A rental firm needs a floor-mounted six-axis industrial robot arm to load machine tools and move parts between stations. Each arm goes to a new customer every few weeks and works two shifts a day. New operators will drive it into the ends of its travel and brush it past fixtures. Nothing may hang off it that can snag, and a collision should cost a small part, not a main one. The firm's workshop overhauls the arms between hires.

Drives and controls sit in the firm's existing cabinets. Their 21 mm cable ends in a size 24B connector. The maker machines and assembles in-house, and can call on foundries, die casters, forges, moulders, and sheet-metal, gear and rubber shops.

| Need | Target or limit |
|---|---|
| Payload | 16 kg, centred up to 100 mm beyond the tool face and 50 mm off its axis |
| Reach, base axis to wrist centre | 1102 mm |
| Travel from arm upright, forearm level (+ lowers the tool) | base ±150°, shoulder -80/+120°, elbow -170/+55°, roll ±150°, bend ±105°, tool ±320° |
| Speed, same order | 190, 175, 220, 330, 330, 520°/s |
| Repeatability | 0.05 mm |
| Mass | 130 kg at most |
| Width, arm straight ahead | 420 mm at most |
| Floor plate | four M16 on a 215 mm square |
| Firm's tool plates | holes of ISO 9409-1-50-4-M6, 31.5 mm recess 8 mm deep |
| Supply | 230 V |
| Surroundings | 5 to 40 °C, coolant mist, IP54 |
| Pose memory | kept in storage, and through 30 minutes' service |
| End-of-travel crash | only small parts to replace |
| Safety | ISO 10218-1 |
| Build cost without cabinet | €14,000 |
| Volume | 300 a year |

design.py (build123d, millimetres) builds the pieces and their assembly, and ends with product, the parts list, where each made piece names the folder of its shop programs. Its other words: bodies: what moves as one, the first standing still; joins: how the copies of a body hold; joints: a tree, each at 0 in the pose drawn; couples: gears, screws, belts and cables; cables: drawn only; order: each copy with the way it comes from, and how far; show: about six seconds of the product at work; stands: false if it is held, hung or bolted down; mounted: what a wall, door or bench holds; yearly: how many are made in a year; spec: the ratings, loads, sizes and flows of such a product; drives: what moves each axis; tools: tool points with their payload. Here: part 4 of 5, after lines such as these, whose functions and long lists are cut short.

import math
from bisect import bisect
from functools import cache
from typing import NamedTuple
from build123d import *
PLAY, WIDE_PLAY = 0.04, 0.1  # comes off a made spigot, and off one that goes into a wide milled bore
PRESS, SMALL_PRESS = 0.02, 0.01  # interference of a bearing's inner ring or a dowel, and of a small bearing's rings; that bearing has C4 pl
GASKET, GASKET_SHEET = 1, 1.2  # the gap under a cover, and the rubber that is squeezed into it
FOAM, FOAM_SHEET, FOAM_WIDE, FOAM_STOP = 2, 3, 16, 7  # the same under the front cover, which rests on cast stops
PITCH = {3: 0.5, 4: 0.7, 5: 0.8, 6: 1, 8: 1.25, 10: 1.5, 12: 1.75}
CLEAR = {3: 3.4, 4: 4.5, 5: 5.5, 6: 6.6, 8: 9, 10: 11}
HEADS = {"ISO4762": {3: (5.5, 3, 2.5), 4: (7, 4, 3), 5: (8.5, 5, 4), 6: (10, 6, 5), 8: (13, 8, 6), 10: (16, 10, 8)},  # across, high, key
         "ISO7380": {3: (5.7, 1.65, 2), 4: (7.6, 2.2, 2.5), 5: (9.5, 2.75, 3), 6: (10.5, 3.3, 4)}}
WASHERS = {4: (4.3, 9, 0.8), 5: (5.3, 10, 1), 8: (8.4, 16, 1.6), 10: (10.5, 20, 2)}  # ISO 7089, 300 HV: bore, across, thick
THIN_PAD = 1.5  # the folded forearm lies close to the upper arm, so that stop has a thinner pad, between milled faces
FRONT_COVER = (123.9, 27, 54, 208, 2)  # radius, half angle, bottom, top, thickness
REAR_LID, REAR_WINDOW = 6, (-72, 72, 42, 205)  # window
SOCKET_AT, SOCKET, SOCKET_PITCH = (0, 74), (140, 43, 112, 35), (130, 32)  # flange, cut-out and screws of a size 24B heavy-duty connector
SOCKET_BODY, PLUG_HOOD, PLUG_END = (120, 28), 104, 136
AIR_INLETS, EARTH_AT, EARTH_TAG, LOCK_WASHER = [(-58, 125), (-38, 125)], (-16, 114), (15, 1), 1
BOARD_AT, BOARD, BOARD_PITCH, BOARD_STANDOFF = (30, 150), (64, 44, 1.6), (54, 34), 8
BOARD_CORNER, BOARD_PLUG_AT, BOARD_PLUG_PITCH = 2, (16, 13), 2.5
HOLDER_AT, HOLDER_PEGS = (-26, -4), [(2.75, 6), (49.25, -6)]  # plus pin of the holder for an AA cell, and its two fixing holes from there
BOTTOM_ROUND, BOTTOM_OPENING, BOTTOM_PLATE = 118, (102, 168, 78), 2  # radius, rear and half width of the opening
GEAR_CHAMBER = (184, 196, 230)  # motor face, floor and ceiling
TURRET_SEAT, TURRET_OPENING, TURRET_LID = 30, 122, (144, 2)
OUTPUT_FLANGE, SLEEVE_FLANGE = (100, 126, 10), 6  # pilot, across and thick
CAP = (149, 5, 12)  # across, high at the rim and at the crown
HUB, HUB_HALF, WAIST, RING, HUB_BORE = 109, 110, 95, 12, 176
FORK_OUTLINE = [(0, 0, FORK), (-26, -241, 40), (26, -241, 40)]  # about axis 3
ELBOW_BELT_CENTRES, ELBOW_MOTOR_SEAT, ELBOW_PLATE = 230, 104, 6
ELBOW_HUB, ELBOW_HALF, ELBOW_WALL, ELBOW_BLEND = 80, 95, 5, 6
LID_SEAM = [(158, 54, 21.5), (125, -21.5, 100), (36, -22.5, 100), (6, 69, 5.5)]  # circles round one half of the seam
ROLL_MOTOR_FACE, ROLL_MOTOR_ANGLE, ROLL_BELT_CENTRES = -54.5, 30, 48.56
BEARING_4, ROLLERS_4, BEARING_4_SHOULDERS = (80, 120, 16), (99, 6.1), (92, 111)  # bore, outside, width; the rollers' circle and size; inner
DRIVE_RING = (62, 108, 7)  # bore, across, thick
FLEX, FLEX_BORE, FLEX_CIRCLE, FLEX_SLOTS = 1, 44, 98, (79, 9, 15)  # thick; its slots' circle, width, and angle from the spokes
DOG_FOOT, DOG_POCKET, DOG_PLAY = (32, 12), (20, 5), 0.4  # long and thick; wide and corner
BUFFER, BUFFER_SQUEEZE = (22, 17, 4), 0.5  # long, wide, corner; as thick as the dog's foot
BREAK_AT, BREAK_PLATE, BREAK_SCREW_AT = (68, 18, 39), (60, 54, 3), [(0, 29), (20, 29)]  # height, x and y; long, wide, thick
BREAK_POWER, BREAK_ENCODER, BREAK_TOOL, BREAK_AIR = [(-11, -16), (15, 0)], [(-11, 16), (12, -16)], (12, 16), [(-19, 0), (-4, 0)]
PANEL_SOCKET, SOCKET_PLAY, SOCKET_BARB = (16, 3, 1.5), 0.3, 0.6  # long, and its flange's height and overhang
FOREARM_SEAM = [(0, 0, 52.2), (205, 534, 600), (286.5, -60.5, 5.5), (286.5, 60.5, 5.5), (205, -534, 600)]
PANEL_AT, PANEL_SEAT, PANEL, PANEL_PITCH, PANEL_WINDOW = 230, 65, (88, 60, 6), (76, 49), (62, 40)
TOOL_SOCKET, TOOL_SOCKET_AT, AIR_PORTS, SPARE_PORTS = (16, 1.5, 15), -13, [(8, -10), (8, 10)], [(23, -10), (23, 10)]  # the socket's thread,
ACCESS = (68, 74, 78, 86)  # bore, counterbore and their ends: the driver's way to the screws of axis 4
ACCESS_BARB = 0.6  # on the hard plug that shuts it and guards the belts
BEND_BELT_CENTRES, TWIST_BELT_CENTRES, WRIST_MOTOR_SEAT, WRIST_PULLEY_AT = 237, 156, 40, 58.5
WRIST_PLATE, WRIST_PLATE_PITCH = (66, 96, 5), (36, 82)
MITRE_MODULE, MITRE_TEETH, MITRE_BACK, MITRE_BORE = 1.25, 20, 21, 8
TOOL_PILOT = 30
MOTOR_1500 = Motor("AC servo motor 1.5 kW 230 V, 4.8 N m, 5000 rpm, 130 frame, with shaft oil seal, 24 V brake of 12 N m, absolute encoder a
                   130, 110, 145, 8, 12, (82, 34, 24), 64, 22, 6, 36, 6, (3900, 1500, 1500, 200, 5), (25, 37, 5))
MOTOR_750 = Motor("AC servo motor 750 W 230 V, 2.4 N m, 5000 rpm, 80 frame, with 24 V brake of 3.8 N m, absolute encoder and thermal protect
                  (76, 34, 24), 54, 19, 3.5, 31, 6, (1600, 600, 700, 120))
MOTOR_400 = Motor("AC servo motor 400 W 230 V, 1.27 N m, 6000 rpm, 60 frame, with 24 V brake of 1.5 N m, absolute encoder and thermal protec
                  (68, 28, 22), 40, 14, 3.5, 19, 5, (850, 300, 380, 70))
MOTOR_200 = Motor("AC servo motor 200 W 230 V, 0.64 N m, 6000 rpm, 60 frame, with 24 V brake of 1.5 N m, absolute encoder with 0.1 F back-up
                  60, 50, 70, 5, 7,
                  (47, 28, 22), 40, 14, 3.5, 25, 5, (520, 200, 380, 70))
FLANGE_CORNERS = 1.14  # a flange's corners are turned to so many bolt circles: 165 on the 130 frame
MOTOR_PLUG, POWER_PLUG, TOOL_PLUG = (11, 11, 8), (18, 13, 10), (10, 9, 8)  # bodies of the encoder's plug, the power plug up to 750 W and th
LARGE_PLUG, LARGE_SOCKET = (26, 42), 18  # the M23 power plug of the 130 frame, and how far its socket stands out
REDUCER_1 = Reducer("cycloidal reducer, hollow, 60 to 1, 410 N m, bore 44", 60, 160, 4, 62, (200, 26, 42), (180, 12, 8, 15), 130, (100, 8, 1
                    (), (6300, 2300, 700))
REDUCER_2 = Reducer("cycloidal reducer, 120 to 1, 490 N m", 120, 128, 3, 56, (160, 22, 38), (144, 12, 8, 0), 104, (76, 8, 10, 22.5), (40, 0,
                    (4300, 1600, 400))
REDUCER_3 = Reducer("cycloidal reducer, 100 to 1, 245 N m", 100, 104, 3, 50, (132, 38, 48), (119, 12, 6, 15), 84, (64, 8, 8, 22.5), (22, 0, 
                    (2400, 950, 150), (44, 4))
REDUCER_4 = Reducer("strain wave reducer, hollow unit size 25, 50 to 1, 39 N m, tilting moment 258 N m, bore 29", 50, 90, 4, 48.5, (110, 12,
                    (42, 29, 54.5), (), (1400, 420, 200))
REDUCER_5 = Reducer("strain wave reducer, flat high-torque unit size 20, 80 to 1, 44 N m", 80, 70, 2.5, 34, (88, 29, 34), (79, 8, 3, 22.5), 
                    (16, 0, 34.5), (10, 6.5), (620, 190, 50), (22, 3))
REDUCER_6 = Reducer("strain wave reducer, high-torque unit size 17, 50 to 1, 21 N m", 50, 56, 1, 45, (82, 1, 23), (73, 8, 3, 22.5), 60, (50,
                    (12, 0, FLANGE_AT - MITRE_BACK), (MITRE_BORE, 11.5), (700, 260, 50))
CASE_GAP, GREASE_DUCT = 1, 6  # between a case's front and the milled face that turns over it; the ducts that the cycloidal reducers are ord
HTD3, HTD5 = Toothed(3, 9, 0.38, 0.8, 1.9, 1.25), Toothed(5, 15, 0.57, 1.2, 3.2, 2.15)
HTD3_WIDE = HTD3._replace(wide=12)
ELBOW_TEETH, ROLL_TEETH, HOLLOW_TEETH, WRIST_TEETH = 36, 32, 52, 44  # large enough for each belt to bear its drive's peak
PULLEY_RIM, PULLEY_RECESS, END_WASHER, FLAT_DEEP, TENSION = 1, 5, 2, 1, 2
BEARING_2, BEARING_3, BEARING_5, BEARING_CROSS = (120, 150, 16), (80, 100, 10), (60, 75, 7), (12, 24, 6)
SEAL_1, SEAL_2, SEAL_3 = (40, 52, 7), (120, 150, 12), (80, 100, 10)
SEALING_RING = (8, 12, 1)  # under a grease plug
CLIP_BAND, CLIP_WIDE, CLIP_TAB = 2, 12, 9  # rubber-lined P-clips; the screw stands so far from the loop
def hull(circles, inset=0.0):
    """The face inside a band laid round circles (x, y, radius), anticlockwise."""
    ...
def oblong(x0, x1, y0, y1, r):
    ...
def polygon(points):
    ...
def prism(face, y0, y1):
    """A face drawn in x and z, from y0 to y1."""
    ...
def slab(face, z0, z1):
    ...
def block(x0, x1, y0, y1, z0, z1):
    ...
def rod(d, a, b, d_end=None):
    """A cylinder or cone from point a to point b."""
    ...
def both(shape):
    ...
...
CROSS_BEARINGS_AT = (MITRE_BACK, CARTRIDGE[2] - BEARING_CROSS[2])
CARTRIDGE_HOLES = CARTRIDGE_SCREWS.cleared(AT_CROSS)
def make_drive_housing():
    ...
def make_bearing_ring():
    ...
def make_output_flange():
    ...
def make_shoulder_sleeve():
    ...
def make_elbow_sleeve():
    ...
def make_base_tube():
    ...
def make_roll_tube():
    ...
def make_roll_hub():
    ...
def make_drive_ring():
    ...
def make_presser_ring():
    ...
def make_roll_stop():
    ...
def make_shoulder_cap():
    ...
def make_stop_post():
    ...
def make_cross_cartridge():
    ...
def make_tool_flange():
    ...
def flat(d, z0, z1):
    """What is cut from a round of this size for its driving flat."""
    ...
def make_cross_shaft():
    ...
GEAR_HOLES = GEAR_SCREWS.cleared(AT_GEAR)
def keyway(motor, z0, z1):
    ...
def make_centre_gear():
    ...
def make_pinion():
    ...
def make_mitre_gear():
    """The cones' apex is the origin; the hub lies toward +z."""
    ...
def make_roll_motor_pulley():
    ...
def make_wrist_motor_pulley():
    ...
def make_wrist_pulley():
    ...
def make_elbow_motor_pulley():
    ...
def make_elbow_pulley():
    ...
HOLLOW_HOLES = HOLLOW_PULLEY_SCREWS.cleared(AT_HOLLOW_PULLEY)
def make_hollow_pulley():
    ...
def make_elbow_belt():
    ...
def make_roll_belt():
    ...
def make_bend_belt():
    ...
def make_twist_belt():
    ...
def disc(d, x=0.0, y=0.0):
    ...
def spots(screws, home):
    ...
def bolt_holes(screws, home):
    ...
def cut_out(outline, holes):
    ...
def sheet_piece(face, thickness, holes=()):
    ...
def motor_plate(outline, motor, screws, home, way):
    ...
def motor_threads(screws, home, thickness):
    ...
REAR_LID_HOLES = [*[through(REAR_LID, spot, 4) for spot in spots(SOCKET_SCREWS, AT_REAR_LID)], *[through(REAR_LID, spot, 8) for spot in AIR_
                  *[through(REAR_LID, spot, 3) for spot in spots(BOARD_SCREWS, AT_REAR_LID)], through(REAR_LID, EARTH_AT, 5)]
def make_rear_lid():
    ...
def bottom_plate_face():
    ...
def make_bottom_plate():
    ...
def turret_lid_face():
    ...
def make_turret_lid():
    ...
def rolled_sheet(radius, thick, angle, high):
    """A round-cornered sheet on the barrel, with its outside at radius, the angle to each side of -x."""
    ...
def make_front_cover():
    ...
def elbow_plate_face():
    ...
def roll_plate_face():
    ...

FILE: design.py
def wrist_plate_face():
    long, high, _ = WRIST_PLATE
    return motor_plate(hull(oblong(-long / 2, long / 2, -high / 2, high / 2, 7)), MOTOR_200, PLATE_5_SCREWS, AT_PLATES[0], 0)


ELBOW_PLATE_HOLES = motor_threads(MOTOR_3_SCREWS, AT_PLATE_3, ELBOW_PLATE)
SMALL_PLATE_HOLES = motor_threads(MOTOR_5_SCREWS, AT_PLATES[0], WRIST_PLATE[2])


def make_elbow_motor_plate():
    return sheet_piece(elbow_plate_face(), ELBOW_PLATE, ELBOW_PLATE_HOLES)


def make_roll_motor_plate():
    return sheet_piece(roll_plate_face(), WRIST_PLATE[2], SMALL_PLATE_HOLES)


def make_wrist_motor_plate():
    return sheet_piece(wrist_plate_face(), WRIST_PLATE[2], SMALL_PLATE_HOLES)


def flex_plate_face():
    """Four spokes carry a thin rim, which is screwed to the drive ring halfway between them."""
    circle, wide, angle = FLEX_SLOTS
    arcs = [SlotArc(Edge.make_circle(circle / 2, start_angle=spoke + angle, end_angle=spoke + 90 - angle), wide).face() for spoke in range(0, 360, 90)]
    pin = (AT_REDUCER_4.inverse() * DOWELS[3].place).position
    return cut_out(disc(DRIVE_RING[1]), [disc(FLEX_BORE), disc(DOWELS[3].d + 0.2, pin.X, pin.Y), *arcs, *bolt_holes(OUTPUT_4_SCREWS, AT_REDUCER_4),
                                         *bolt_holes(FLEX_SCREWS, AT_REDUCER_4)])


def make_flex_plate():
    return sheet_piece(flex_plate_face(), FLEX)

def connector_plate_face():
    windows = [Pos(*spot) * polygon(corners(wide + SOCKET_PLAY, high + SOCKET_PLAY)) for (wide, high, _), places in BREAK_SOCKETS.items() for spot in places]
    (first, y), (last, _) = BREAK_SCREW_AT
    return cut_out(centred(*BREAK_PLATE[:2], 5) + hull(oblong(first - 6, last + 5, 0, y + 5, 4)), [*windows, *bolt_holes(BREAK_SCREWS, AT_BREAK)])


CONNECTOR_PLATE_HOLES = [through(BREAK_PLATE[2], spot, 8) for spot in BREAK_AIR]


def make_connector_plate():
    return sheet_piece(connector_plate_face(), BREAK_PLATE[2], CONNECTOR_PLATE_HOLES)


def panel_face():
    return hull(oblong(-PANEL[0] / 2, PANEL[0] / 2, -PANEL[1] / 2, PANEL[1] / 2, 6))


PANEL_HOLES = [through(PANEL[2], (TOOL_SOCKET_AT, 0), *TOOL_SOCKET[:2]), *[through(PANEL[2], spot, 8) for spot in AIR_PORTS],
               *[through(PANEL[2], spot, 5) for spot in SPARE_PORTS], *PANEL_SCREWS.cleared(AT_PANEL)]


def make_utility_panel():
    return sheet_piece(panel_face(), PANEL[2], PANEL_HOLES)


# ---------------------------------------------------------------- gaskets
def gasket_face(outer, inner, screws, home, eye):
    return cut_out(outer, [inner - [disc(eye, *spot) for spot in spots(screws, home)], *bolt_holes(screws, home)])


def rear_gasket_face():
    return cut_out(hull(box_outline(1)), [hull(oblong(*REAR_WINDOW, 12)), *bolt_holes(REAR_LID_SCREWS, AT_REAR_LID)])


def fork_gasket_face():
    return gasket_face(hull(FORK_OUTLINE, 0.2), hull(FORK_OUTLINE, 7), FORK_COVER_SCREWS[0], AT_FORK_COVERS[0], 9.4)


def shoulder_gasket_face():
    return gasket_face(hull(SEAM_OUTLINE, 0.3), hull(SEAM_OUTLINE, 6.5), SHOULDER_COVER_SCREWS, AT_SHOULDER_COVER, 12)


def forearm_gasket_face():
    return gasket_face(hull(FOREARM_SEAM), hull(FOREARM_SEAM, 4.5) & hull(oblong(-99, 282, -99, 99, 1)), FOREARM_COVER_SCREWS[0], ON_WRIST * FOREARM_COVER, 6.8)


def bottom_gasket_face():
    radius, back, half = BOTTOM_OPENING
    return cut_out(bottom_plate_face(), [disc(2 * radius) + hull(oblong(0, back, -half, half, 8))])


def turret_gasket_face():
    return cut_out(turret_lid_face(), [disc(TURRET_OPENING + 1)])


def cap_gasket_face():
    return cut_out(disc(CAP[0]), [disc(OUTPUT_FLANGE[1] + 3), *bolt_holes(CAP_SCREWS, AT_CAP)])


def lid_gasket_face():
    seam = LID_SEAM + [(x, -y, r) for x, y, r in LID_SEAM[::-1]]
    return gasket_face(hull(seam), hull(seam, 5) & hull(oblong(13, 200, -99, 99, 1)), LID_SCREWS, AT_LID, 12)


def panel_gasket_face():
    long, wide = PANEL_WINDOW
    return cut_out(panel_face(), [hull(oblong(-long / 2, long / 2, -wide / 2, wide / 2, 8)), *bolt_holes(PANEL_SCREWS, AT_PANEL)])


FOAM_RADIUS = FRONT_COVER[0] - FRONT_COVER[4] - FOAM + FOAM_SHEET
FOAM_WINDOW = (FRONT_COVER[1] - math.degrees(FOAM_WIDE / FOAM_RADIUS), FRONT_COVER[3] - FRONT_COVER[2] - 2 * FOAM_WIDE)  # half angle and height


def make_front_gasket():
    _, angle, low, high, _ = FRONT_COVER
    with BuildPart() as gasket:
        add(rolled_sheet(FOAM_RADIUS, FOAM_SHEET, angle, high - low))
        add(rolled_sheet(FOAM_RADIUS + 1, FOAM_SHEET + 2, *FOAM_WINDOW), mode=Mode.SUBTRACT)
        add(FRONT_COVER_SCREWS.bosses(AT_FRONT_COVER, FOAM_STOP + 0.5, -FOAM_SHEET, FOAM_SHEET), mode=Mode.SUBTRACT)
    return gasket.part


def stop_pad_face():
    return hull(oblong(-PAD_LONG / 2, PAD_LONG / 2, -PAD_WIDE / 2, PAD_WIDE / 2, 1.5))


def make_stop_pad():
    return sheet_piece(stop_pad_face(), PAD_THICK)


def make_thin_stop_pad():
    return sheet_piece(stop_pad_face(), THIN_PAD)


def roll_buffer_face():
    long, wide, corner = BUFFER
    return centred(wide, long, corner)


def make_roll_buffer():
    return sheet_piece(roll_buffer_face(), DOG_FOOT[1])


def make_bottom_gasket():
    return sheet_piece(bottom_gasket_face(), GASKET_SHEET)


def make_turret_gasket():
    return sheet_piece(turret_gasket_face(), GASKET_SHEET)


def make_cap_gasket():
    return sheet_piece(cap_gasket_face(), GASKET_SHEET)


def make_lid_gasket():
    return sheet_piece(lid_gasket_face(), GASKET_SHEET)


def make_panel_gasket():
    return sheet_piece(panel_gasket_face(), GASKET_SHEET)


def make_rear_gasket():
    return sheet_piece(rear_gasket_face(), GASKET_SHEET)


def make_fork_gasket():
    return sheet_piece(fork_gasket_face(), GASKET_SHEET)


def make_shoulder_gasket():
    return sheet_piece(shoulder_gasket_face(), GASKET_SHEET)


def make_forearm_gasket():
    return sheet_piece(forearm_gasket_face(), GASKET_SHEET)


def make_battery_board():
    long, wide, thick = BOARD
    holes = [disc(3.2, *spot) for spot in corners(*BOARD_PITCH)] + [Pos(*HOLDER_AT) * disc(2.65, *spot) for spot in HOLDER_PEGS]
    return sheet_piece(cut_out(hull(oblong(-long / 2, long / 2, -wide / 2, wide / 2, BOARD_CORNER)), holes), thick)


# ================================================================ bought units
def motor_outline(motor):
    """The body's corners are cut back for the screws' heads."""
    half, cut = motor.frame / 2, (motor.circle / 2 - HEADS["ISO4762"][motor.screw][0] / 2 - 1.5) * math.sqrt(2) - motor.frame / 2
    return polygon([(half, -cut), (half, cut), (cut, half), (-cut, half), (-half, cut), (-half, -cut), (-cut, -half), (cut, -half)])


def seal_place(motor):
    """In the face of the pilot, with the lip toward the grease."""
    return under(motor.shoulder - 0.5)


def make_motor_stator(motor):
    half, long = motor.frame / 2, motor.lengths[0]
    with BuildPart() as stator:
        add([slab(hull(oblong(-half, half, -half, half, motor.frame / 12)), -motor.flange, 0), slab(motor_outline(motor), -long, -motor.flange),
             rod(motor.pilot - PLAY, (0, 0, 0), (0, 0, motor.shoulder - 0.5))])
        add(rod(round(FLANGE_CORNERS * motor.circle), (0, 0, -long - 1), (0, 0, 10)), mode=Mode.INTERSECT)
        if motor.seal:
            add(seal_place(motor) * rod(motor.seal[1], (0, 0, -1), (0, 0, motor.seal[2])), mode=Mode.SUBTRACT)
        add([rod(motor.shaft + 3.6, (0, 0, -long), (0, 0, 10)), rod(0.55 * motor.frame + 0.8, (0, 0, 7.5 - long), (0, 0, -motor.flange - 7.5))], mode=Mode.SUBTRACT)
        machine([Drilled(top(0, x, y), CLEAR[motor.screw], motor.flange) for x, y in polar(motor.circle, 4, 45)])
    return stator.part


def make_motor_rotor(motor):
    stator, brake, _ = motor.lengths
    size = 6 if motor.shaft > 14 else 5
    with BuildPart() as rotor:
        add([rod(motor.shaft + 3, (0, 0, -stator - brake - 4), (0, 0, motor.shoulder)), rod(motor.shaft - 0.02, (0, 0, 0), (0, 0, motor.end)),
             rod(0.55 * motor.frame, (0, 0, 8 - stator), (0, 0, -motor.flange - 8))])
        add(block(0, motor.shaft / 2 + motor.key / 2 - 0.5, 0.01 - motor.key / 2, motor.key / 2 - 0.01, motor.shoulder + 2, motor.end - 1))
        machine([thread(up(motor.end), size, 12)])
    return rotor.part


def make_motor_brake(motor):
    stator, brake, _ = motor.lengths
    with BuildPart() as housing:
        add(slab(motor_outline(motor), -stator - brake, -stator))
        add(rod(motor.shaft + 3.6, (0, 0, -stator - brake), (0, 0, -stator)), mode=Mode.SUBTRACT)
        if motor is MOTOR_1500:  # carries the power socket, and a thread for a cable clamp
            mouth = Pos(*motor_sockets(motor)[0])
            add(mouth * rod(LARGE_PLUG[0], (-LARGE_SOCKET - 1, 0, 0), (0, 0, 0)))
            add(mouth * large_nose(), mode=Mode.SUBTRACT)
            machine(CLIP_SCREWS["Hub"].tapped(AT_MOTOR_2))
    return housing.part


def motor_sockets(motor):
    """The mouths of the power and the encoder socket, which face +x."""
    stator, brake, encoder = motor.lengths
    x, z = motor.cap / 2 + 3, -stator - brake - encoder / 2
    return [(motor.frame / 2 + LARGE_SOCKET, 0, -stator - brake / 2), (x, 0, z)] if motor is MOTOR_1500 else [(x, -8.5, z), (x, 9, z)]


def make_motor_encoder(motor):
    start, end = -sum(motor.lengths[:2]), -sum(motor.lengths)
    sockets = list(zip(motor_sockets(motor), (POWER_PLUG, MOTOR_PLUG)))[motor is MOTOR_1500:]
    with BuildPart() as cap:
        add(turned([(0, end), (motor.cap / 2, end), (motor.cap / 2, start), (motor.shaft / 2 + 1.8, start), (motor.shaft / 2 + 1.8, start - 5), (0, start - 5)]))
        add([Pos(*mouth) * block(-12, 0, -wide / 2 - 0.5, wide / 2 + 0.5, -high / 2 - 0.5, high / 2 + 0.5) for mouth, (wide, high, _) in sockets])
        add([Pos(*mouth) * plug_nose(size) for mouth, size in sockets], mode=Mode.SUBTRACT)
    return cap.part


def plug_nose(size):
    """One corner is cut off, so that a plug goes in one way only; power and encoder plugs don't fit each other's sockets."""
    u, v = size[0] / 2 - 1.5, size[1] / 2 - 1.5
    return Solid.extrude(Plane.YZ * polygon([(-u, -v), (u, -v), (u, v - 2), (u - 2, v), (-u, v)]), (-size[2] / 2, 0, 0))


def make_motor_plug(size):
    wide, high, long = size
    with BuildPart() as plug:
        add([plug_nose(size), block(0, long, -wide / 2, wide / 2, -high / 2, high / 2)])
    return plug.part


def make_panel_socket(size):
    """Takes a plug of this size. It is pushed into its window until its two barbs snap behind the plate."""
    (wide, high, _), (long, flange, over) = size, PANEL_SOCKET
    catch, side = -flange - BREAK_PLATE[2] - 0.1, wide / 2
    barb = slab(polygon([(catch, side - 1), (catch, side + SOCKET_BARB), (catch - 5, side), (catch - 5, side - 1)]), -2, 2)
    with BuildPart() as socket:
        add([block(-flange, 0, -side - over, side + over, -high / 2 - over, high / 2 + over), block(-long, 0, -side, side, -high / 2, high / 2), *both(barb)])
        add(plug_nose(size), mode=Mode.SUBTRACT)
    return socket.part


def large_nose():
    return rod(20, (-10, 0, 0), (0, 0, 0)) - block(-11, 1, -10, 10, 8.5, 11)


def make_large_power_plug():
    d, long = LARGE_PLUG
    with BuildPart() as plug:
        add([large_nose(), rod(d, (0, 0, 0), (long - 12, 0, 0)), rod(d - 6, (long - 12, 0, 0), (long, 0, 0), d - 10)])
    return plug.part


def output_depth(unit):
    return round(0.42 * unit.length)


def make_reducer_case(unit):
    across_flange, a, b = unit.flange
    circle, count, size, first = unit.bolts
    with BuildPart() as case:
        add([turned(ring_profile(unit.shaft[0] + 0.6, unit.body - PLAY, -unit.length,
                                 -max(unit.front, b if unit.body < unit.output else 0) + (unit.body < unit.output))),
                                 turned(ring_profile(unit.shaft[0] + 0.6, across_flange, -b, -a))])
        add([rod(unit.output + 0.6, (0, 0, -output_depth(unit) - 0.3), (0, 0, 0)), rod(unit.shaft[0] + 10.6, (0, 0, -output_depth(unit) - 8.2), (0, 0, 0))],
            mode=Mode.SUBTRACT)
        machine(REDUCER_6_SCREWS.cleared(AT_REDUCER_6) if unit is REDUCER_6 else [Drilled(top(-a, x, y), CLEAR[size], b - a) for x,
                y in polar(circle, count, first)])
        if unit is REDUCER_3:
            machine([Drilled(place, GREASE_DUCT, unit.length - output_depth(unit), (8, 10, 1)) for place in REDUCER_3_PORTS])
    return case.part


def make_reducer_output(unit, screws, dowel, home, pilot=0.0):
    low, r = -output_depth(unit), unit.shaft[0] / 2 + 0.3
    d, high = ((unit.spigot[0] - PLAY), unit.spigot[1]) if unit.spigot else (pilot, -OUTPUT_PILOT[1])
    middle = [(d / 2, 0), (d / 2, high), (0, high)] if d else [(0, 0)]
    hollow = [(r + 1, 0), (r + 1, -2), (r, -2)] if unit.shaft[1] else [*middle, (0, -6), (r, -6)]
    with BuildPart() as output:
        add(turned([(r, low), ((unit.output - PLAY) / 2, low), ((unit.output - PLAY) / 2, 0), *hollow]))
        machine([hole._replace(depth=hole.tap[1] + 0.5) for hole in screws.tapped(home)])
        machine([Drilled(home.inverse() * dowel.place, dowel.d - PRESS, dowel.length / 2),
                 *[Drilled(Pos(*spot), GREASE_DUCT, -low) for spot in DUCTS.get(unit, [])]])
    return output.part


def make_reducer_input(unit, screws=None, home=None):
    d, bore, end = unit.shaft
    with BuildPart() as shaft:
        add([turned(ring_profile(bore, d - PLAY if bore else d, -end, -2.5 if bore else -6.5)),
             spun(ring_profile(bore, d + 10, -output_depth(unit) - 8.1, -output_depth(unit) - 0.1))])
        if unit.stub:
            add(rod(unit.stub[0] - PLAY, (0, 0, -end - unit.stub[1]), (0, 0, -end)) - flat(unit.stub[0] - PLAY, -end - 20, -end))
        if screws:
            machine(screws.tapped(home))
        else:  # takes the motor's keyed shaft
            add([rod(MOTOR_1500.shaft, (0, 0, -end), (0, 0, -20)), keyway(MOTOR_1500, -end, -20)], mode=Mode.SUBTRACT)
    return shaft.part


def bearing_ring(size, outer):
    bore, outside, wide = size
    middle, ball = (bore + outside) / 2, (outside - bore) / 4
    with BuildPart() as ring:
        add(turned(ring_profile(middle + 0.1, outside, 0, wide) if outer else ring_profile(bore, middle - 0.1, 0, wide)))
        with Locations((0, 0, wide / 2)):
            Torus(middle / 2, ball / 2 + 0.05 * outer, mode=Mode.SUBTRACT if outer else Mode.ADD)
    return ring.part


def roller_ring(outer):
    (bore, outside, wide), (circle, roller) = BEARING_4, ROLLERS_4
    r, half, middle = circle / 2, roller * math.sqrt(0.5), wide / 2
    race = [(r + 0.25, middle + half), (r + 0.25 + half, middle), (r + 0.25, middle - half)]
    ridge = [(r - 0.25, middle - half), (r, middle - half), (r + half, middle), (r, middle + half), (r - 0.25, middle + half)]
    if outer:
        return spun([*chamfered(ring_profile(circle + 0.5, outside, 0, wide)), *race])
    return spun([*(lead := chamfered(ring_profile(bore, circle - 0.5, 0, wide)))[:4], *ridge, *lead[4:]])


def lip_seal(size):
    bore, outside, wide = size
    r, rim = bore / 2, outside / 2
    return spun([(rim - 1.6, 0), (rim - 0.4, 0), (rim, 0.8), (rim, wide), (r + 0.8, wide), (r - 0.1, 2.5), (r + 1.6, 1), (r + 2.2, wide - 1.8),
                 (rim - 1.6, wide - 1.8)])


def end_washer(bore, size):
    return spun(ring_profile(CLEAR[size], bore + (3 if bore < 10 else 6), 0, END_WASHER))


@cache
def screw(kind):
    head, size = kind.split(" M")
    d, length = map(int, size.split("x"))
    wide, high, key = HEADS[head][d]
    crown = [(wide / 2, high - 0.1 * d), (wide / 2 - 0.1 * d, high)] if head == "ISO4762" else [(wide / 2, 0.2 * high), (0.4 * wide, 0.7 * high),
            (0.27 * wide, high)]
    with BuildPart() as bolt:
        add(spun([(0, -length), (d / 2, -length), (d / 2, 0), (wide / 2, 0), *crown, (0, high)]))
        with BuildSketch(Plane.XY.offset(high)):
            RegularPolygon(key / 2, 6, major_radius=False)
        extrude(amount=-0.6 * high, mode=Mode.SUBTRACT)
    return bolt.part


def screws_of(kind):
    return [place * up(group.grip) * screw(kind) for group in Screws.every if group.kind == kind for place in group.places]


def plain_washer(size):
    bore, outside, thick = WASHERS[size]
    return spun(ring_profile(bore, outside, 0, thick))


def washers_of(size):
    washer, thick = plain_washer(size), WASHERS[size][2]
    return [place * up(group.grip - thick) * washer for group in Screws.every if group.washer and group.size == size for place in group.places]


def centred(wide, high, r):
    return hull(oblong(-wide / 2, wide / 2, -high / 2, high / 2, r))


def plug_insert():
    return slab(centred(SOCKET[2] - 4, SOCKET[3] - 3, 3), SOCKET_BODY[1] - 10, SOCKET_BODY[1])


def make_supply_socket():
    wide, high, cut_wide, cut_high = SOCKET
    with BuildPart() as socket:
        add([slab(centred(wide, high, 3), 0, 4), slab(centred(SOCKET_BODY[0], high, 4), 4, SOCKET_BODY[1]), slab(centred(cut_wide - 2, cut_high - 2, 3), -12, 0)])
        add(plug_insert(), mode=Mode.SUBTRACT)
        machine(SOCKET_SCREWS.cleared(AT_SOCKET))
    return socket.part


def make_supply_plug():
    wide, seam = SOCKET_BODY
    with BuildPart() as plug:
        add([plug_insert(), Solid.make_loft([up(z) * centred(long, SOCKET[1], 4).outer_wire() for z, long in ((seam, wide), (seam + 22, wide - 4), (PLUG_HOOD, 56))],
                                            ruled=True)])
        with BuildSketch(Plane.XY.offset(PLUG_HOOD)):
            RegularPolygon(20, 6, major_radius=False, rotation=30)
        extrude(amount=7)
        add(spun([(0, PLUG_HOOD), (17, PLUG_HOOD), (17, PLUG_HOOD + 11), (21, PLUG_HOOD + 11), (21, PLUG_END - 8), (18, PLUG_END - 3), (12.5, PLUG_END),
                  (0, PLUG_END)]))
    return plug.part


def make_air_port():
    """Screwed in from the outside, with a push-in end for 4 mm tube behind the wall."""
    with BuildPart() as port:
        add([rod(8, (0, 0, -6), (0, 0, 0)), rod(6.4, (0, 0, -15), (0, 0, -6))])
        with BuildSketch():
            RegularPolygon(5, 6, major_radius=False)
        extrude(amount=2)
        add(rod(4, (0, 0, -15), (0, 0, 2)), mode=Mode.SUBTRACT)
    return port.part


def make_tool_socket():
    size, _, tail = TOOL_SOCKET
    with BuildPart() as socket:
        add(spun([(0, -tail), (6, -tail), (6, -10), (size / 2, -10), (size / 2, 0), (7, 0), (7, 11), (5.5, 14), (0, 14)]))
        with BuildSketch():
            RegularPolygon(9, 6, major_radius=False)
        extrude(amount=4)
    return socket.part


def make_headless_screw(d, key):
    with BuildPart() as plug:
        add(rod(d, (0, 0, -d), (0, 0, 0)))
        with BuildSketch():
            RegularPolygon(key / 2, 6, major_radius=False)
        extrude(amount=-d / 2, mode=Mode.SUBTRACT)
    return plug.part


def make_grease_plug():
    with BuildPart() as plug:
        add([rod(8, (0, 0, -8), (0, 0, 0)), rod(12, (0, 0, 0), (0, 0, 3))])
        with BuildSketch(Plane.XY.offset(3)):
            RegularPolygon(2, 6, major_radius=False)
        extrude(amount=-4, mode=Mode.SUBTRACT)
    return plug.part


def make_access_plug():
    bore, mouth, step, end = ACCESS
    r, low = bore / 2, step - end
    return spun([(0, 0), (r - 2, 0), (r - 2, low - 4), (r - 0.5, low - 4), (r + ACCESS_BARB, low - ACCESS_BARB), (r - 0.2, low + 0.2), (r - 0.2, 0),
                 (mouth / 2 - 1, 0), (mouth / 2 - 1, 1.5), (0, 2.5)])


def make_standoff():
    with BuildPart() as post:
        with BuildSketch():
            RegularPolygon(2.75, 6, major_radius=False)
        extrude(amount=BOARD_STANDOFF)
        add(rod(3, (0, 0, -REAR_LID), (0, 0, 0)))
        add(rod(3, (0, 0, 2), (0, 0, BOARD_STANDOFF)), mode=Mode.SUBTRACT)
    return post.part

def make_clip(d):
    """The harness runs along y through the loop; the tab lies on z = 0."""
    middle = d / 2 + CLIP_BAND
    with BuildPart() as clip:
        add([prism(disc(d + 2 * CLIP_BAND, 0, middle), -CLIP_WIDE / 2, CLIP_WIDE / 2),
             slab(hull(oblong(-d / 2 - CLIP_TAB - 6, -0.5, -CLIP_WIDE / 2, CLIP_WIDE / 2, 3)), 0, CLIP_BAND)])
        add(prism(disc(d, 0, middle), -CLIP_WIDE, CLIP_WIDE), mode=Mode.SUBTRACT)
        machine([Drilled(top(CLIP_BAND, -d / 2 - CLIP_TAB), CLEAR[5], CLIP_BAND)])
    return clip.part


def make_dowel(dowel):
    return turned(ring_profile(0, dowel.d - PRESS / 2, 0, dowel.length))


def make_earth_tag():
    return sheet_piece(cut_out(hull([(0, 0, 5), (0, -EARTH_TAG[0], 2.5)]), [disc(5.3)]), EARTH_TAG[1])


def make_lock_washer():
    return spun(ring_profile(5.3, 10, 0, LOCK_WASHER))


def make_sealing_ring():
    bore, outside, thick = SEALING_RING
    return spun(ring_profile(bore + 0.2, outside - 0.1, 0, thick))


# ================================================================ the assembly
BIG_MOTORS, WRIST_MOTORS = (AT_MOTOR_1, AT_MOTOR_2), (AT_MOTOR_5, AT_MOTOR_6)
AT_ROTOR_4 = AT_PLATE_4 * Rot(0, 0, ROLL_LEAN - ROLL_MOTOR_ANGLE)
MOTORS = [(MOTOR_1500, AT_MOTOR_1), (MOTOR_1500, AT_MOTOR_2), (MOTOR_750, AT_MOTOR_3), (MOTOR_400, AT_MOTOR_4), (MOTOR_200, AT_MOTOR_5), (MOTOR_200, AT_MOTOR_6)]
AT_MOTOR_PLUGS = [[place * Pos(*mouth) for mouth in motor_sockets(motor)] for motor, place in MOTORS]
HALF_MITRE_TOOTH = Rot(0, 0, 180 / MITRE_TEETH)
AT_TOOL_SOCKET = AT_PANEL * top(PANEL[2], TOOL_SOCKET_AT)
AT_STANDOFFS = [AT_BOARD * Pos(x, y, -BOARD_STANDOFF) for x, y in corners(*BOARD_PITCH)]
AT_GREASE_PLUGS = [ON_WRIST * GREASE_PLUG_AT, AT_DRAIN, AT_OUTLET, *[AT_OUTPUT_FLANGE * port for port in OUTPUT_FLANGE_PORTS],
                   *[AT_REDUCER_3 * port for port in REDUCER_3_PORTS]]
AT_AIR_PORTS = [AT_REAR_LID * top(REAR_LID, *spot) for spot in AIR_INLETS] + [AT_PANEL * top(PANEL[2], *spot) for spot in AIR_PORTS]
AT_AIR_UNIONS = [AT_BREAK * top(BREAK_PLATE[2], *spot) for spot in BREAK_AIR]


def washer_under(screws):
    return screws.places[0] * up(screws.grip - END_WASHER)


if __name__ == "__main__":
    large, small = ([make(motor) for make in (make_motor_stator, make_motor_rotor, make_motor_brake, make_motor_encoder)] for motor in (MOTOR_1500, MOTOR_200))
    fork_cover, fork_gasket, forearm_cover, forearm_gasket = make_fork_cover(), make_fork_gasket(), make_forearm_cover(), make_forearm_gasket()
    wrist_plate, wrist_motor_pulley, wrist_pulley, mitre_gear = make_wrist_motor_plate(), make_wrist_motor_pulley(), make_wrist_pulley(), make_mitre_gear()
    assembly = Compound(children=[
        ON_BASE * make_base(),  # Base-1
        AT_FRONT_COVER * make_front_gasket(),  # Front gasket-1
        AT_FRONT_COVER * make_front_cover(),  # Front cover-1
        AT_BOTTOM * UNDER_GASKET * make_bottom_gasket(),  # Bottom gasket-1
        AT_BOTTOM * make_bottom_plate(),  # Bottom plate-1
        AT_REAR_LID * UNDER_GASKET * make_rear_gasket(),  # Rear gasket-1
        AT_REAR_LID * make_rear_lid(),  # Rear lid-1
        AT_SOCKET * make_supply_socket(),  # Supply socket-1
        AT_SOCKET * make_supply_plug(),  # Supply plug-1
        AT_BOARD * make_battery_board(),  # Battery board-1
        *[place * make_standoff() for place in AT_STANDOFFS],  # Standoff
        *[place * make_lock_washer() for place in AT_EARTHS],  # Lock washer
        *[place * up(LOCK_WASHER) * make_earth_tag() for place in AT_EARTHS],  # Earth tag
        *[place * make_air_port() for place in AT_AIR_PORTS + AT_AIR_UNIONS],  # Air port
        AT_STOP * make_stop_post(),  # Stop post-1
        *[place * make_stop_pad() for place in AT_PADS],  # Stop pad
        AT_THIN_PAD * make_thin_stop_pad(),  # Thin stop pad-1
        AT_INLET * make_headless_screw(8, 4),  # Taper plug-1

        *[place * large[0] for place in BIG_MOTORS],  # Large motor stator
        *[place * large[1] for place in BIG_MOTORS],  # Large motor rotor
        *[place * large[2] for place in BIG_MOTORS],  # Large motor brake
        *[place * large[3] for place in BIG_MOTORS],  # Large motor encoder
        *[place * seal_place(MOTOR_1500) * lip_seal(MOTOR_1500.seal) for place in BIG_MOTORS],  # Large motor seal
        AT_MOTOR_1 * make_pinion(),  # Pinion-1
        washer_under(PINION_SCREW) * end_washer(MOTOR_1500.shaft, 6),  # End washer 28-1
        AT_GEAR * make_centre_gear(),  # Centre gear-1
        AT_REDUCER_1 * make_reducer_case(REDUCER_1),  # Base reducer case-1
        AT_REDUCER_1 * make_reducer_output(REDUCER_1, OUTPUT_1_SCREWS, DOWELS[0], AT_REDUCER_1),  # Base reducer output-1
        AT_REDUCER_1 * make_reducer_input(REDUCER_1, GEAR_SCREWS, AT_REDUCER_1),  # Base reducer input-1
        under(GEAR_CHAMBER[1]) * lip_seal(SEAL_1),  # Tube seal-1
        AT_TUBE_1 * make_base_tube(),  # Base tube-1

        ON_TURRET * make_turret(),  # Turret-1
        AT_TURRET_LID * UNDER_GASKET * make_turret_gasket(),  # Turret gasket-1
        AT_TURRET_LID * make_turret_lid(),  # Turret lid-1
        AT_OUTPUT_FLANGE * make_output_flange(),  # Output flange-1
        AT_CAP * UNDER_GASKET * make_cap_gasket(),  # Cap gasket-1
        AT_CAP * make_shoulder_cap(),  # Shoulder cap-1
        AT_SLEEVE_2 * make_shoulder_sleeve(),  # Shoulder sleeve-1
        AT_SHOULDER_COVER * UNDER_GASKET * make_shoulder_gasket(),  # Shoulder gasket-1
        AT_SHOULDER_COVER * make_shoulder_cover(),  # Shoulder cover-1
        AT_REDUCER_2 * make_reducer_case(REDUCER_2),  # Shoulder reducer case-1
        AT_REDUCER_2 * make_reducer_output(REDUCER_2, OUTPUT_2_SCREWS, DOWELS[1], AT_REDUCER_2, OUTPUT_PILOT[0]),  # Shoulder reducer output-1
        AT_REDUCER_2 * Rot(0, 0, 90) * make_reducer_input(REDUCER_2),  # Shoulder reducer input-1
        AT_HOUSING * make_drive_housing(),  # Drive housing-1
        AT_RING * make_bearing_ring(),  # Bearing ring-1
        AT_RING * up(BEARING_2_AT) * bearing_ring(BEARING_2, outer=True),  # Shoulder bearing outer-1
        AT_RING * up(BEARING_2_AT) * bearing_ring(BEARING_2, outer=False),  # Shoulder bearing inner-1
        AT_RING * up(RING - SEAL_2[2]) * lip_seal(SEAL_2),  # Shoulder seal-1

        ON_ARM * make_upper_arm(),  # Upper arm-1
        *[place * UNDER_GASKET * fork_gasket for place in AT_FORK_COVERS],  # Fork gasket
        *[place * fork_cover for place in AT_FORK_COVERS],  # Fork cover
        AT_PLATE_3 * make_elbow_motor_plate(),  # Elbow motor plate-1
        AT_MOTOR_3 * make_motor_stator(MOTOR_750),  # Elbow motor stator-1
        AT_MOTOR_3 * make_motor_rotor(MOTOR_750),  # Elbow motor rotor-1
        AT_MOTOR_3 * make_motor_brake(MOTOR_750),  # Elbow motor brake-1
        AT_MOTOR_3 * make_motor_encoder(MOTOR_750),  # Elbow motor encoder-1
        AT_MOTOR_3 * up(MOTOR_750.shoulder) * make_elbow_motor_pulley(),  # Elbow motor pulley-1
        washer_under(MOTOR_3_END_SCREW) * end_washer(MOTOR_750.shaft, 6),  # End washer 25-1
        AT_PLATE_3 * up(belt_plane(MOTOR_750, HTD5)) * Rot(0, 0, 90) * make_elbow_belt(),  # Elbow belt-1
        AT_INPUT_3 * under(-REDUCER_3.shaft[2]) * make_elbow_pulley(),  # Elbow pulley-1
        AT_REDUCER_3 * make_reducer_case(REDUCER_3),  # Elbow reducer case-1
        AT_REDUCER_3 * make_reducer_output(REDUCER_3, OUTPUT_3_SCREWS, DOWELS[2], AT_REDUCER_3),  # Elbow reducer output-1
        AT_INPUT_3 * make_reducer_input(REDUCER_3, INPUT_3_END_SCREW, AT_INPUT_3),  # Elbow reducer input-1
        AT_SLEEVE_3 * make_elbow_sleeve(),  # Elbow sleeve-1
        ON_ELBOW * far(BEARING_3_AT) * bearing_ring(BEARING_3, outer=True),  # Elbow bearing outer-1
        ON_ELBOW * far(BEARING_3_AT) * bearing_ring(BEARING_3, outer=False),  # Elbow bearing inner-1
        ON_ELBOW * far(ELBOW_HALF - SEAL_3[2]) * lip_seal(SEAL_3),  # Elbow seal-1

        ON_ELBOW * make_elbow_housing(),  # Elbow housing-1
        AT_LID * UNDER_GASKET * make_lid_gasket(),  # Lid gasket-1
        AT_LID * make_elbow_lid(),  # Elbow lid-1
        AT_PLATE_4 * make_roll_motor_plate(),  # Roll motor plate-1
        AT_MOTOR_4 * make_motor_stator(MOTOR_400),  # Roll motor stator-1
        AT_ROTOR_4 * make_motor_rotor(MOTOR_400),  # Roll motor rotor-1
        AT_MOTOR_4 * make_motor_brake(MOTOR_400),  # Roll motor brake-1
        AT_MOTOR_4 * make_motor_encoder(MOTOR_400),  # Roll motor encoder-1
        AT_ROTOR_4 * up(MOTOR_400.shoulder) * make_roll_motor_pulley(),  # Roll motor pulley-1
        *[washer_under(screws) * end_washer(MOTOR_200.shaft, 5) for screws in (INPUT_3_END_SCREW, MOTOR_4_END_SCREW, MOTOR_5_END_SCREW, MOTOR_6_END_SCREW)],  # End washer 20
        AT_PLATE_4 * up(belt_plane(MOTOR_400, HTD3_WIDE)) * Rot(0, 0, -90 - ROLL_MOTOR_ANGLE) * make_roll_belt(),  # Roll belt-1
        AT_HOLLOW_PULLEY * make_hollow_pulley(),  # Hollow pulley-1
        AT_REDUCER_4 * make_reducer_case(REDUCER_4),  # Roll reducer case-1
        AT_REDUCER_4 * make_reducer_output(REDUCER_4, OUTPUT_4_SCREWS, DOWELS[3], AT_REDUCER_4),  # Roll reducer output-1
        AT_REDUCER_4 * make_reducer_input(REDUCER_4, HOLLOW_PULLEY_SCREWS, AT_REDUCER_4),  # Roll reducer input-1
        AT_REDUCER_4 * make_flex_plate(),  # Flex plate-1
        *[place * plain_washer(5) for place in FLEX_SCREWS.places],  # Flex spacer
        AT_BEARING_4 * make_drive_ring(),  # Drive ring-1
        AT_BEARING_4 * roller_ring(outer=True),  # Roll bearing outer-1
        AT_BEARING_4 * roller_ring(outer=False),  # Roll bearing inner-1
        AT_PRESSER * make_presser_ring(),  # Presser ring-1
        AT_ROLL_HUB * make_roll_hub(),  # Roll hub-1
        AT_TUBE_4 * make_roll_tube(),  # Roll tube-1
        AT_DOG * make_roll_stop(),  # Roll stop-1
        *[place * make_roll_buffer() for place in AT_BUFFERS],  # Roll buffer
        AT_BREAK * make_connector_plate(),  # Connector plate-1
        *[place * make_panel_socket(POWER_PLUG) for place in AT_BREAK_PLUGS[POWER_PLUG]],  # Power socket
        *[place * make_panel_socket(MOTOR_PLUG) for place in AT_BREAK_PLUGS[MOTOR_PLUG]],  # Encoder socket
        AT_BREAK_PLUGS[TOOL_PLUG][0] * make_panel_socket(TOOL_PLUG),  # Tool lead socket-1

        ON_WRIST * make_forearm(),  # Forearm-1
        *[place * FOREARM_COVER * UNDER_GASKET * forearm_gasket for place in AT_FOREARM_COVERS],  # Forearm gasket
        *[place * FOREARM_COVER * forearm_cover for place in AT_FOREARM_COVERS],  # Forearm cover
        ON_WRIST * front(ACCESS[2]) * make_access_plug(),  # Access plug-1
        AT_PANEL * UNDER_GASKET * make_panel_gasket(),  # Panel gasket-1
        AT_PANEL * make_utility_panel(),  # Utility panel-1
        AT_TOOL_SOCKET * make_tool_socket(),  # Tool socket-1
        *[AT_PANEL * top(PANEL[2], *spot) * make_headless_screw(5, 2.5) for spot in SPARE_PORTS],  # Blanking screw
        *[place * wrist_plate for place in AT_PLATES],  # Wrist motor plate
        *[place * small[0] for place in WRIST_MOTORS],  # Wrist motor stator
        *[place * small[1] for place in WRIST_MOTORS],  # Wrist motor rotor
        *[place * small[2] for place in WRIST_MOTORS],  # Wrist motor brake
        *[place * small[3] for place in WRIST_MOTORS],  # Wrist motor encoder
        *[place * up(MOTOR_200.shoulder) * wrist_motor_pulley for place in WRIST_MOTORS],  # Wrist motor pulley
        AT_PLATES[0] * up(belt_plane(MOTOR_200, HTD3)) * Rot(0, 0, 180) * make_bend_belt(),  # Bend belt-1
        AT_PLATES[1] * up(belt_plane(MOTOR_200, HTD3)) * make_twist_belt(),  # Twist belt-1
        *[place * wrist_pulley for place in (AT_REDUCER_5 * under(-REDUCER_5.shaft[2]), AT_CROSS * up(WRIST_PULLEY_AT))],  # Wrist pulley
        *[washer_under(screws) * end_washer(REDUCER_5.stub[0], 4) for screws in (INPUT_5_END_SCREW, CROSS_END_SCREW)],  # End washer 16
        AT_REDUCER_5 * make_reducer_case(REDUCER_5),  # Bend reducer case-1
        AT_REDUCER_5 * make_reducer_output(REDUCER_5, OUTPUT_5_SCREWS, DOWELS[4], AT_REDUCER_5),  # Bend reducer output-1
        AT_REDUCER_5 * make_reducer_input(REDUCER_5, INPUT_5_END_SCREW, AT_REDUCER_5),  # Bend reducer input-1
        ON_WRIST * far(BEARING_5_AT) * bearing_ring(BEARING_5, outer=True),  # Wrist bearing outer-1
        ON_WRIST * far(BEARING_5_AT) * bearing_ring(BEARING_5, outer=False),  # Wrist bearing inner-1

        ON_WRIST * make_wrist_body(),  # Wrist body-1
        *[place * make_sealing_ring() for place in AT_GREASE_PLUGS],  # Sealing ring
        *[place * up(SEALING_RING[2]) * make_grease_plug() for place in AT_GREASE_PLUGS],  # Grease plug
        AT_CROSS * make_cross_cartridge(),  # Cross cartridge-1
        AT_CROSS * make_cross_shaft(),  # Cross shaft-1
        *[AT_CROSS * up(y) * bearing_ring(BEARING_CROSS, outer=True) for y in CROSS_BEARINGS_AT],  # Cross bearing outer
        *[AT_CROSS * up(y) * bearing_ring(BEARING_CROSS, outer=False) for y in CROSS_BEARINGS_AT],  # Cross bearing inner
        *[place * mitre_gear for place in (AT_CROSS, ON_WRIST * front(0) * HALF_MITRE_TOOTH)],  # Mitre gear
        *[place * up(screws.grip - END_WASHER) * end_washer(MITRE_BORE, 3) for screws in (CROSS_GEAR_SCREW, INPUT_6_END_SCREW, KEEPER_SCREWS) for place in screws.places],  # End washer 11
        AT_REDUCER_6 * make_reducer_case(REDUCER_6),  # Flange reducer case-1
        AT_REDUCER_6 * make_reducer_output(REDUCER_6, FLANGE_SCREWS, DOWELS[5], AT_REDUCER_6, TOOL_PILOT),  # Flange reducer output-1
        AT_REDUCER_6 * HALF_MITRE_TOOTH * make_reducer_input(REDUCER_6, INPUT_6_END_SCREW, AT_REDUCER_6),  # Flange reducer input-1
        AT_REDUCER_6 * make_tool_flange(),  # Tool flange-1

        *[power * make_large_power_plug() for power, _ in AT_MOTOR_PLUGS[:2]],  # Large power plug
        *[place * make_motor_plug(POWER_PLUG) for place in [power for power, _ in AT_MOTOR_PLUGS[2:]] + AT_BREAK_PLUGS[POWER_PLUG]],  # Power plug
        *[place * make_motor_plug(MOTOR_PLUG) for place in [encoder for _, encoder in AT_MOTOR_PLUGS] + AT_BREAK_PLUGS[MOTOR_PLUG]],  # Motor plug
        AT_BREAK_PLUGS[TOOL_PLUG][0] * make_motor_plug(TOOL_PLUG),  # Tool lead plug-1
        AT_CLIPS["Base"] * make_clip(CLIPS["Base"]),  # Base cable clamp-1
        AT_CLIPS["Shoulder"] * make_clip(CLIPS["Shoulder"]),  # Shoulder cable clamp-1
        AT_CLIPS["Hub"] * make_clip(CLIPS["Hub"]),  # Hub cable clamp-1
        AT_CLIPS["Fork"] * make_clip(CLIPS["Fork"]),  # Fork cable clamp-1
        AT_CLIPS["Elbow"] * make_clip(CLIPS["Elbow"]),  # Elbow cable clamp-1
        AT_CLIPS["Roll"] * make_clip(CLIPS["Roll"]),  # Roll cable clamp-1
        AT_CLIPS["Forearm"] * make_clip(CLIPS["Forearm"]),  # Forearm cable clamp-1
        *washers_of(4),  # Washer M4
        *washers_of(5),  # Washer M5
        *washers_of(8),  # Washer M8
        *washers_of(10),  # Washer M10
        *[dowel.place * up(-dowel.length / 2) * make_dowel(dowel) for dowel in DOWELS[:3]],  # Dowel 6x16
        *[dowel.place * up(-dowel.length / 2) * make_dowel(dowel) for dowel in [*DOWELS[3:], HUB_DOWEL]],  # Dowel 4x8
        *screws_of("ISO4762 M3x10"),  # Screw M3x10
        *screws_of("ISO4762 M3x14"),  # Screw M3x14
        *screws_of("ISO4762 M3x16"),  # Screw M3x16
        *screws_of("ISO4762 M3x25"),  # Screw M3x25
        *screws_of("ISO4762 M4x10"),  # Screw M4x10
        *screws_of("ISO4762 M4x12"),  # Screw M4x12
        *screws_of("ISO4762 M4x14"),  # Screw M4x14
        *screws_of("ISO4762 M4x16"),  # Screw M4x16
        *screws_of("ISO4762 M4x20"),  # Screw M4x20
        *screws_of("ISO4762 M4x25"),  # Screw M4x25
        *screws_of("ISO4762 M5x12"),  # Screw M5x12
        *screws_of("ISO4762 M5x14"),  # Screw M5x14
        *screws_of("ISO4762 M5x16"),  # Screw M5x16
        *screws_of("ISO4762 M5x25"),  # Screw M5x25
        *screws_of("ISO4762 M6x14"),  # Screw M6x14
        *screws_of("ISO4762 M6x16"),  # Screw M6x16
        *screws_of("ISO4762 M6x20"),  # Screw M6x20
        *screws_of("ISO4762 M8x25"),  # Screw M8x25
        *screws_of("ISO4762 M8x30"),  # Screw M8x30
        *screws_of("ISO4762 M10x30"),  # Screw M10x30
        *screws_of("ISO4762 M10x35"),  # Screw M10x35
        *screws_of("ISO7380 M3x6"),  # Button screw M3x6
        *screws_of("ISO7380 M3x8"),  # Button screw M3x8
        *screws_of("ISO7380 M4x10"),  # Button screw M4x10
        *screws_of("ISO7380 M5x8"),  # Button screw M5x8
        *screws_of("ISO7380 M5x10"),  # Button screw M5x10
        *screws_of("ISO7380 M5x14"),  # Button screw M5x14
        *screws_of("ISO7380 M5x16"),  # Button screw M5x16
        *screws_of("ISO7380 M6x12"),  # Button screw M6x12
    ])


# ================================================================ the product
WHITE, DARK = "white paint", "black paint"
X, Y, Z, MINUS_X, MINUS_Y, MINUS_Z = [1, 0, 0], [0, 1, 0], [0, 0, 1], [-1, 0, 0], [0, -1, 0], [0, 0, -1]


def at(place, *point):
    return [round(v, 3) + 0.0 for v in (place * Pos(*point)).position]


def way(place, *direction):
    return [round(b - a, 4) + 0.0 for a, b in zip(place.position, (place * Pos(*(direction or Z))).position)]


def listed_thread(size, place, depth, male=False, pitch=None):
    return {"male": male, "d": size, "pitch": pitch or PITCH[size], "from": at(place), "to": at(place, 0, 0, -depth)}


def tapped(screws, home):
    return [listed_thread(screws.size, hole.place, hole.tap[1]) for hole in screws.tapped(home)]


def made(material, finish, *names):
    return {name: {"folder": name.lower().replace(" ", "_"), "material": material, "finish": finish} for name in names}


def bought(name, finish, material="steel", grams=None, threads=None):
    return {key: value for key, value in {"bought": name, "finish": finish, "material": material, "grams": grams, "threads": threads}.items() if value}


REDUCERS = {"Base": REDUCER_1, "Shoulder": REDUCER_2, "Elbow": REDUCER_3, "Roll": REDUCER_4, "Bend": REDUCER_5, "Flange": REDUCER_6}
PINS = {name: f"Dowel {dowel.d}x{dowel.length}-{n % 3 + 1}" for n, (name, dowel) in enumerate(zip(REDUCERS, DOWELS))}
MOTOR_PARTS, REDUCER_PARTS = ("stator", "rotor", "brake", "encoder", "seal"), ("case", "output", "input")


def motor_pieces(name, motor):
    threads = {"rotor": [listed_thread(6 if motor.shaft > 14 else 5, up(motor.end), 12)], "brake": tapped(CLIP_SCREWS["Hub"], AT_MOTOR_2) * (motor is MOTOR_1500)}
    looks = [(DARK, "steel"), ("steel", "steel"), (DARK, "steel"), ("black plastic", "steel"), ("black rubber", "rubber FKM")]
    return {f"{name} motor {part}": bought(motor.name, *look, grams, threads.get(part)) for part, look, grams in zip(MOTOR_PARTS, looks, motor.grams)}


def reducer_pieces(name, unit, home, on_output, on_input=None, finish="blackened steel", ports=()):
    threads = ([listed_thread(8, port, 10, pitch=1) for port in ports], tapped(on_output, home), tapped(on_input, home) if on_input else [])
    return {f"{name} reducer {part}": bought(unit.name, look, grams=grams, threads=holes) for part, look, grams,
            holes in zip(REDUCER_PARTS, (finish, "steel", "steel"), unit.grams, threads)}


def bearing_pieces(name, size, grams):
    return {f"{name} bearing {ring}": bought(size, "steel", grams=share * grams) for ring, share in (("outer", 0.55), ("inner", 0.45))}


def copies(name, *numbers):
    return [f"{name}-{n}" for n in numbers]


def ones(*names):
    return [f"{name}-1" for name in names]

def motor_unit(name, n=1):
    return [f"{name} motor {part}-{n}" for part in MOTOR_PARTS if part != "seal" or name == "Large"]


def motor_case(name, n=1):
    return [copy for copy in motor_unit(name, n) if "rotor" not in copy]


def motor_plugs(axis):
    """Power with brake, and encoder."""
    return [f"Large power plug-{axis}" if axis < 3 else f"Power plug-{axis - 2}", f"Motor plug-{axis}"]


def reducer_unit(name):
    return [f"{name} reducer {part}-1" for part in REDUCER_PARTS]


def bearing_unit(name, n=1):
    return [f"{name} bearing {ring}-{n}" for ring in ("outer", "inner")]


def every(*sets):
    return [copy for screws in sets for copy in screws.copies + screws.washers]


def put(what, side, travel):
    return {"put": [what] if isinstance(what, str) else what, "from": side, "travel": travel}


def first(what):
    return {"put": [what] if isinstance(what, str) else what}


def screw_in(screws, part=slice(None), travel=0):
    return put(screws.copies[part], way(screws.places[part][0]), travel or screws.length + screws.sunk + 5)


def with_washers(screws, travel):
    return [put(screws.washers, way(screws.places[0]), travel), screw_in(screws)]


def glue_pads(*numbers):
    return [put(f"Stop pad-{n}", way(AT_PADS[n - 1]), 8) for n in numbers]


def on_shaft(wheel, washer, screws):
    side = way(screws.places[0])
    return [put(wheel, side, 45), put(washer, side, 15), screw_in(screws)]


def plug_in(axis):
    return put(motor_plugs(axis), way(AT_MOTOR_PLUGS[axis - 1][0], *X), 12)


def pinned(name):
    return [first(reducer_unit(name)), put(PINS[name], way(DOWELS[list(PINS).index(name)].place), 15)]


def lead_in(what, *path):
    return {"put": what, "path": list(path)}


def clip_on(name, *path):
    clip = f"{name} cable clamp-1"
    return [lead_in([clip], *path) if path else put(clip, way(AT_CLIPS[name]), 30), screw_in(CLIP_SCREWS[name])]


def earth(n):
    side = way(AT_EARTHS[n])
    return [put(f"Lock washer-{n + 1}", side, 20), put(f"Earth tag-{n + 1}", side, 20), screw_in(EARTH_SCREWS[n])]


def grease_plug(n):
    side = way(AT_GREASE_PLUGS[n])
    return [put(f"Sealing ring-{n + 1}", side, 15), put(f"Grease plug-{n + 1}", side, 15)]


def slip_on(name):
    """An endless belt is hooked over the motor's pulley and slid onto the open end of the other, while the plate is slack; "wound" is the nearest word"""
    return {"put": [f"{name} belt-1"], "in_place": "wound"}


def close(gasket, cover, side, travel):
    return [put(gasket, side, travel), put(cover, side, travel)]


def group(name, *steps):
    return {"group": name, "steps": list(steps)}


def hinge(name, on, moves, place, axis, limits=None):
    return {"name": name, "type": "hinge", "on": on, "moves": moves, "at": at(place), "axis": axis, **({"range": list(limits)} if limits else {})}


def through_reducer(n, name, unit):
    return {"follows": f"axis {n} input", "drive": f"axis {n}", "ratio": -unit.ratio, "between": ones(f"{name} reducer input", f"{name} reducer output"),
            "unit": True}


def drive(n, motor, copy, rated, peak, speed):
    return {"joint": f"axis {n}", "by": motor_unit(motor, copy)[:2], "rated": rated, "peak": peak, "speed": speed, "brake": True}


PIECES = {
    **made("cast iron", WHITE, "Base"),
    # The aluminium castings are heat treated to T6 before they are machined
    **made("aluminium A356", WHITE, "Turret", "Shoulder cover", "Upper arm", "Fork cover", "Elbow housing", "Elbow lid", "Forearm", "Forearm cover", "Wrist body"),
    **made("aluminium 6061-T6", WHITE, "Drive housing", "Bearing ring", "Shoulder cap", "Utility panel", "Rear lid", "Turret lid"),
    **made("aluminium 5052-H32", WHITE, "Front cover"),
    **made("aluminium 6061-T6", "aluminium", "Cross cartridge", "Hollow pulley", "Roll tube"),
    **made("galvanised steel DX51D", "zinc steel", "Bottom plate"),
    **made("mild steel S235", "zinc steel", "Elbow motor plate", "Roll motor plate", "Wrist motor plate", "Connector plate"),
    **made("steel C45", "steel", "Output flange", "Shoulder sleeve", "Elbow sleeve", "Base tube", "Cross shaft", "Roll hub", "Drive ring", "Presser ring", "Roll stop"),
    **made("stainless spring steel 301", "stainless steel", "Flex plate"),
    **made("structural steel S355", WHITE, "Stop post"),
    **made("rubber NBR", "black rubber", "Stop pad", "Thin stop pad", "Roll buffer"),  # 90 Shore A
    **made("alloy steel 42CrMo4", "steel", "Pinion", "Centre gear"),
    **made("alloy steel 42CrMo4", "nickel", "Tool flange"),
    **made("rubber NBR", "light grey rubber", *[f"{name} gasket" for name in ("Bottom", "Rear", "Turret", "Cap", "Shoulder", "Fork", "Lid", "Forearm", "Panel")]),
    **made("foam", "light grey rubber", "Front gasket"),  # closed-cell EPDM
    **made("FR4", "green plastic", "Battery board"),
    **motor_pieces("Large", MOTOR_1500), **motor_pieces("Elbow", MOTOR_750), **motor_pieces("Roll", MOTOR_400), **motor_pieces("Wrist", MOTOR_200),
    **reducer_pieces("Base", REDUCER_1, AT_REDUCER_1, OUTPUT_1_SCREWS, GEAR_SCREWS),
    **reducer_pieces("Shoulder", REDUCER_2, AT_REDUCER_2, OUTPUT_2_SCREWS),
    **reducer_pieces("Elbow", REDUCER_3, AT_REDUCER_3, OUTPUT_3_SCREWS, INPUT_3_END_SCREW, ports=REDUCER_3_PORTS),
    **reducer_pieces("Roll", REDUCER_4, AT_REDUCER_4, OUTPUT_4_SCREWS, HOLLOW_PULLEY_SCREWS),
    **reducer_pieces("Bend", REDUCER_5, AT_REDUCER_5, OUTPUT_5_SCREWS, INPUT_5_END_SCREW),
    **reducer_pieces("Flange", REDUCER_6, AT_REDUCER_6, FLANGE_SCREWS, INPUT_6_END_SCREW, WHITE),
    **bearing_pieces("Shoulder", "thin section ball bearing 61824-2RS C4, 120 x 150 x 16", 520),
    **bearing_pieces("Elbow", "thin section ball bearing 61816-2RS C4, 80 x 100 x 10", 150),
    **{f"Roll bearing {ring}": bought("crossed roller bearing 80 x 120 x 16, split inner ring, 42.1 kN, sealed", "steel", "bearing steel", grams)
       for ring, grams in (("outer", 402), ("inner", 298))},
    **bearing_pieces("Wrist", "thin section ball bearing 6712-2RS C4, 60 x 75 x 7", 65),
    **bearing_pieces("Cross", "ball bearing 6901-2RS C4, 12 x 24 x 6", 11),
    **{name: bought("rotary shaft seal {} x {} x {}, type A".format(*size), "black rubber", "rubber NBR") for name,
       size in (("Tube seal", SEAL_1), ("Shoulder seal", SEAL_2), ("Elbow seal", SEAL_3))},
    "Elbow motor pulley": bought(f"timing pulley HTD 5M, {ELBOW_TEETH} teeth, 15 wide, bore 19 with keyway", "aluminium", "aluminium"),
    "Elbow pulley": bought(f"timing pulley HTD 5M, {ELBOW_TEETH} teeth, 15 wide, one flange, D bore 14", "aluminium", "aluminium"),
    "Roll motor pulley": bought(f"timing pulley HTD 3M, {ROLL_TEETH} teeth, 12 wide, bore 14 with keyway", "aluminium", "aluminium"),
    "Wrist motor pulley": bought(f"timing pulley HTD 3M, {WRIST_TEETH} teeth, 9 wide, bore 14 with keyway", "aluminium", "aluminium"),
    "Wrist pulley": bought(f"timing pulley HTD 3M, {WRIST_TEETH} teeth, 9 wide, one flange, D bore 10", "aluminium", "aluminium"),
    **{f"{name} belt": bought(f"timing belt HTD {size}", "black rubber", "rubber CR") for name,
       size in (("Elbow", "640-5M-15"), ("Roll", "225-3M-12"), ("Bend", "606-3M-9"), ("Twist", "444-3M-9"))},
    "Mitre gear": bought("hardened mitre gear, module 1.25, 20 teeth, D bore 8", "steel"),
    **{f"End washer {d}": bought(f"hardened shaft end washer {d} x {END_WASHER} for M{size}", "blackened steel") for d,
       size in ((28, 6), (25, 6), (20, 5), (16, 4), (11, 3))},
    "Supply socket": bought("heavy-duty connector size 24B, bulkhead housing with earthed frame for six modules, 500 V 16 A and signal", WHITE, "aluminium", 380),
    "Supply plug": bought("heavy-duty connector size 24B, top-entry hood with M32 gland and earthed frame for six modules", WHITE, "aluminium", 560),
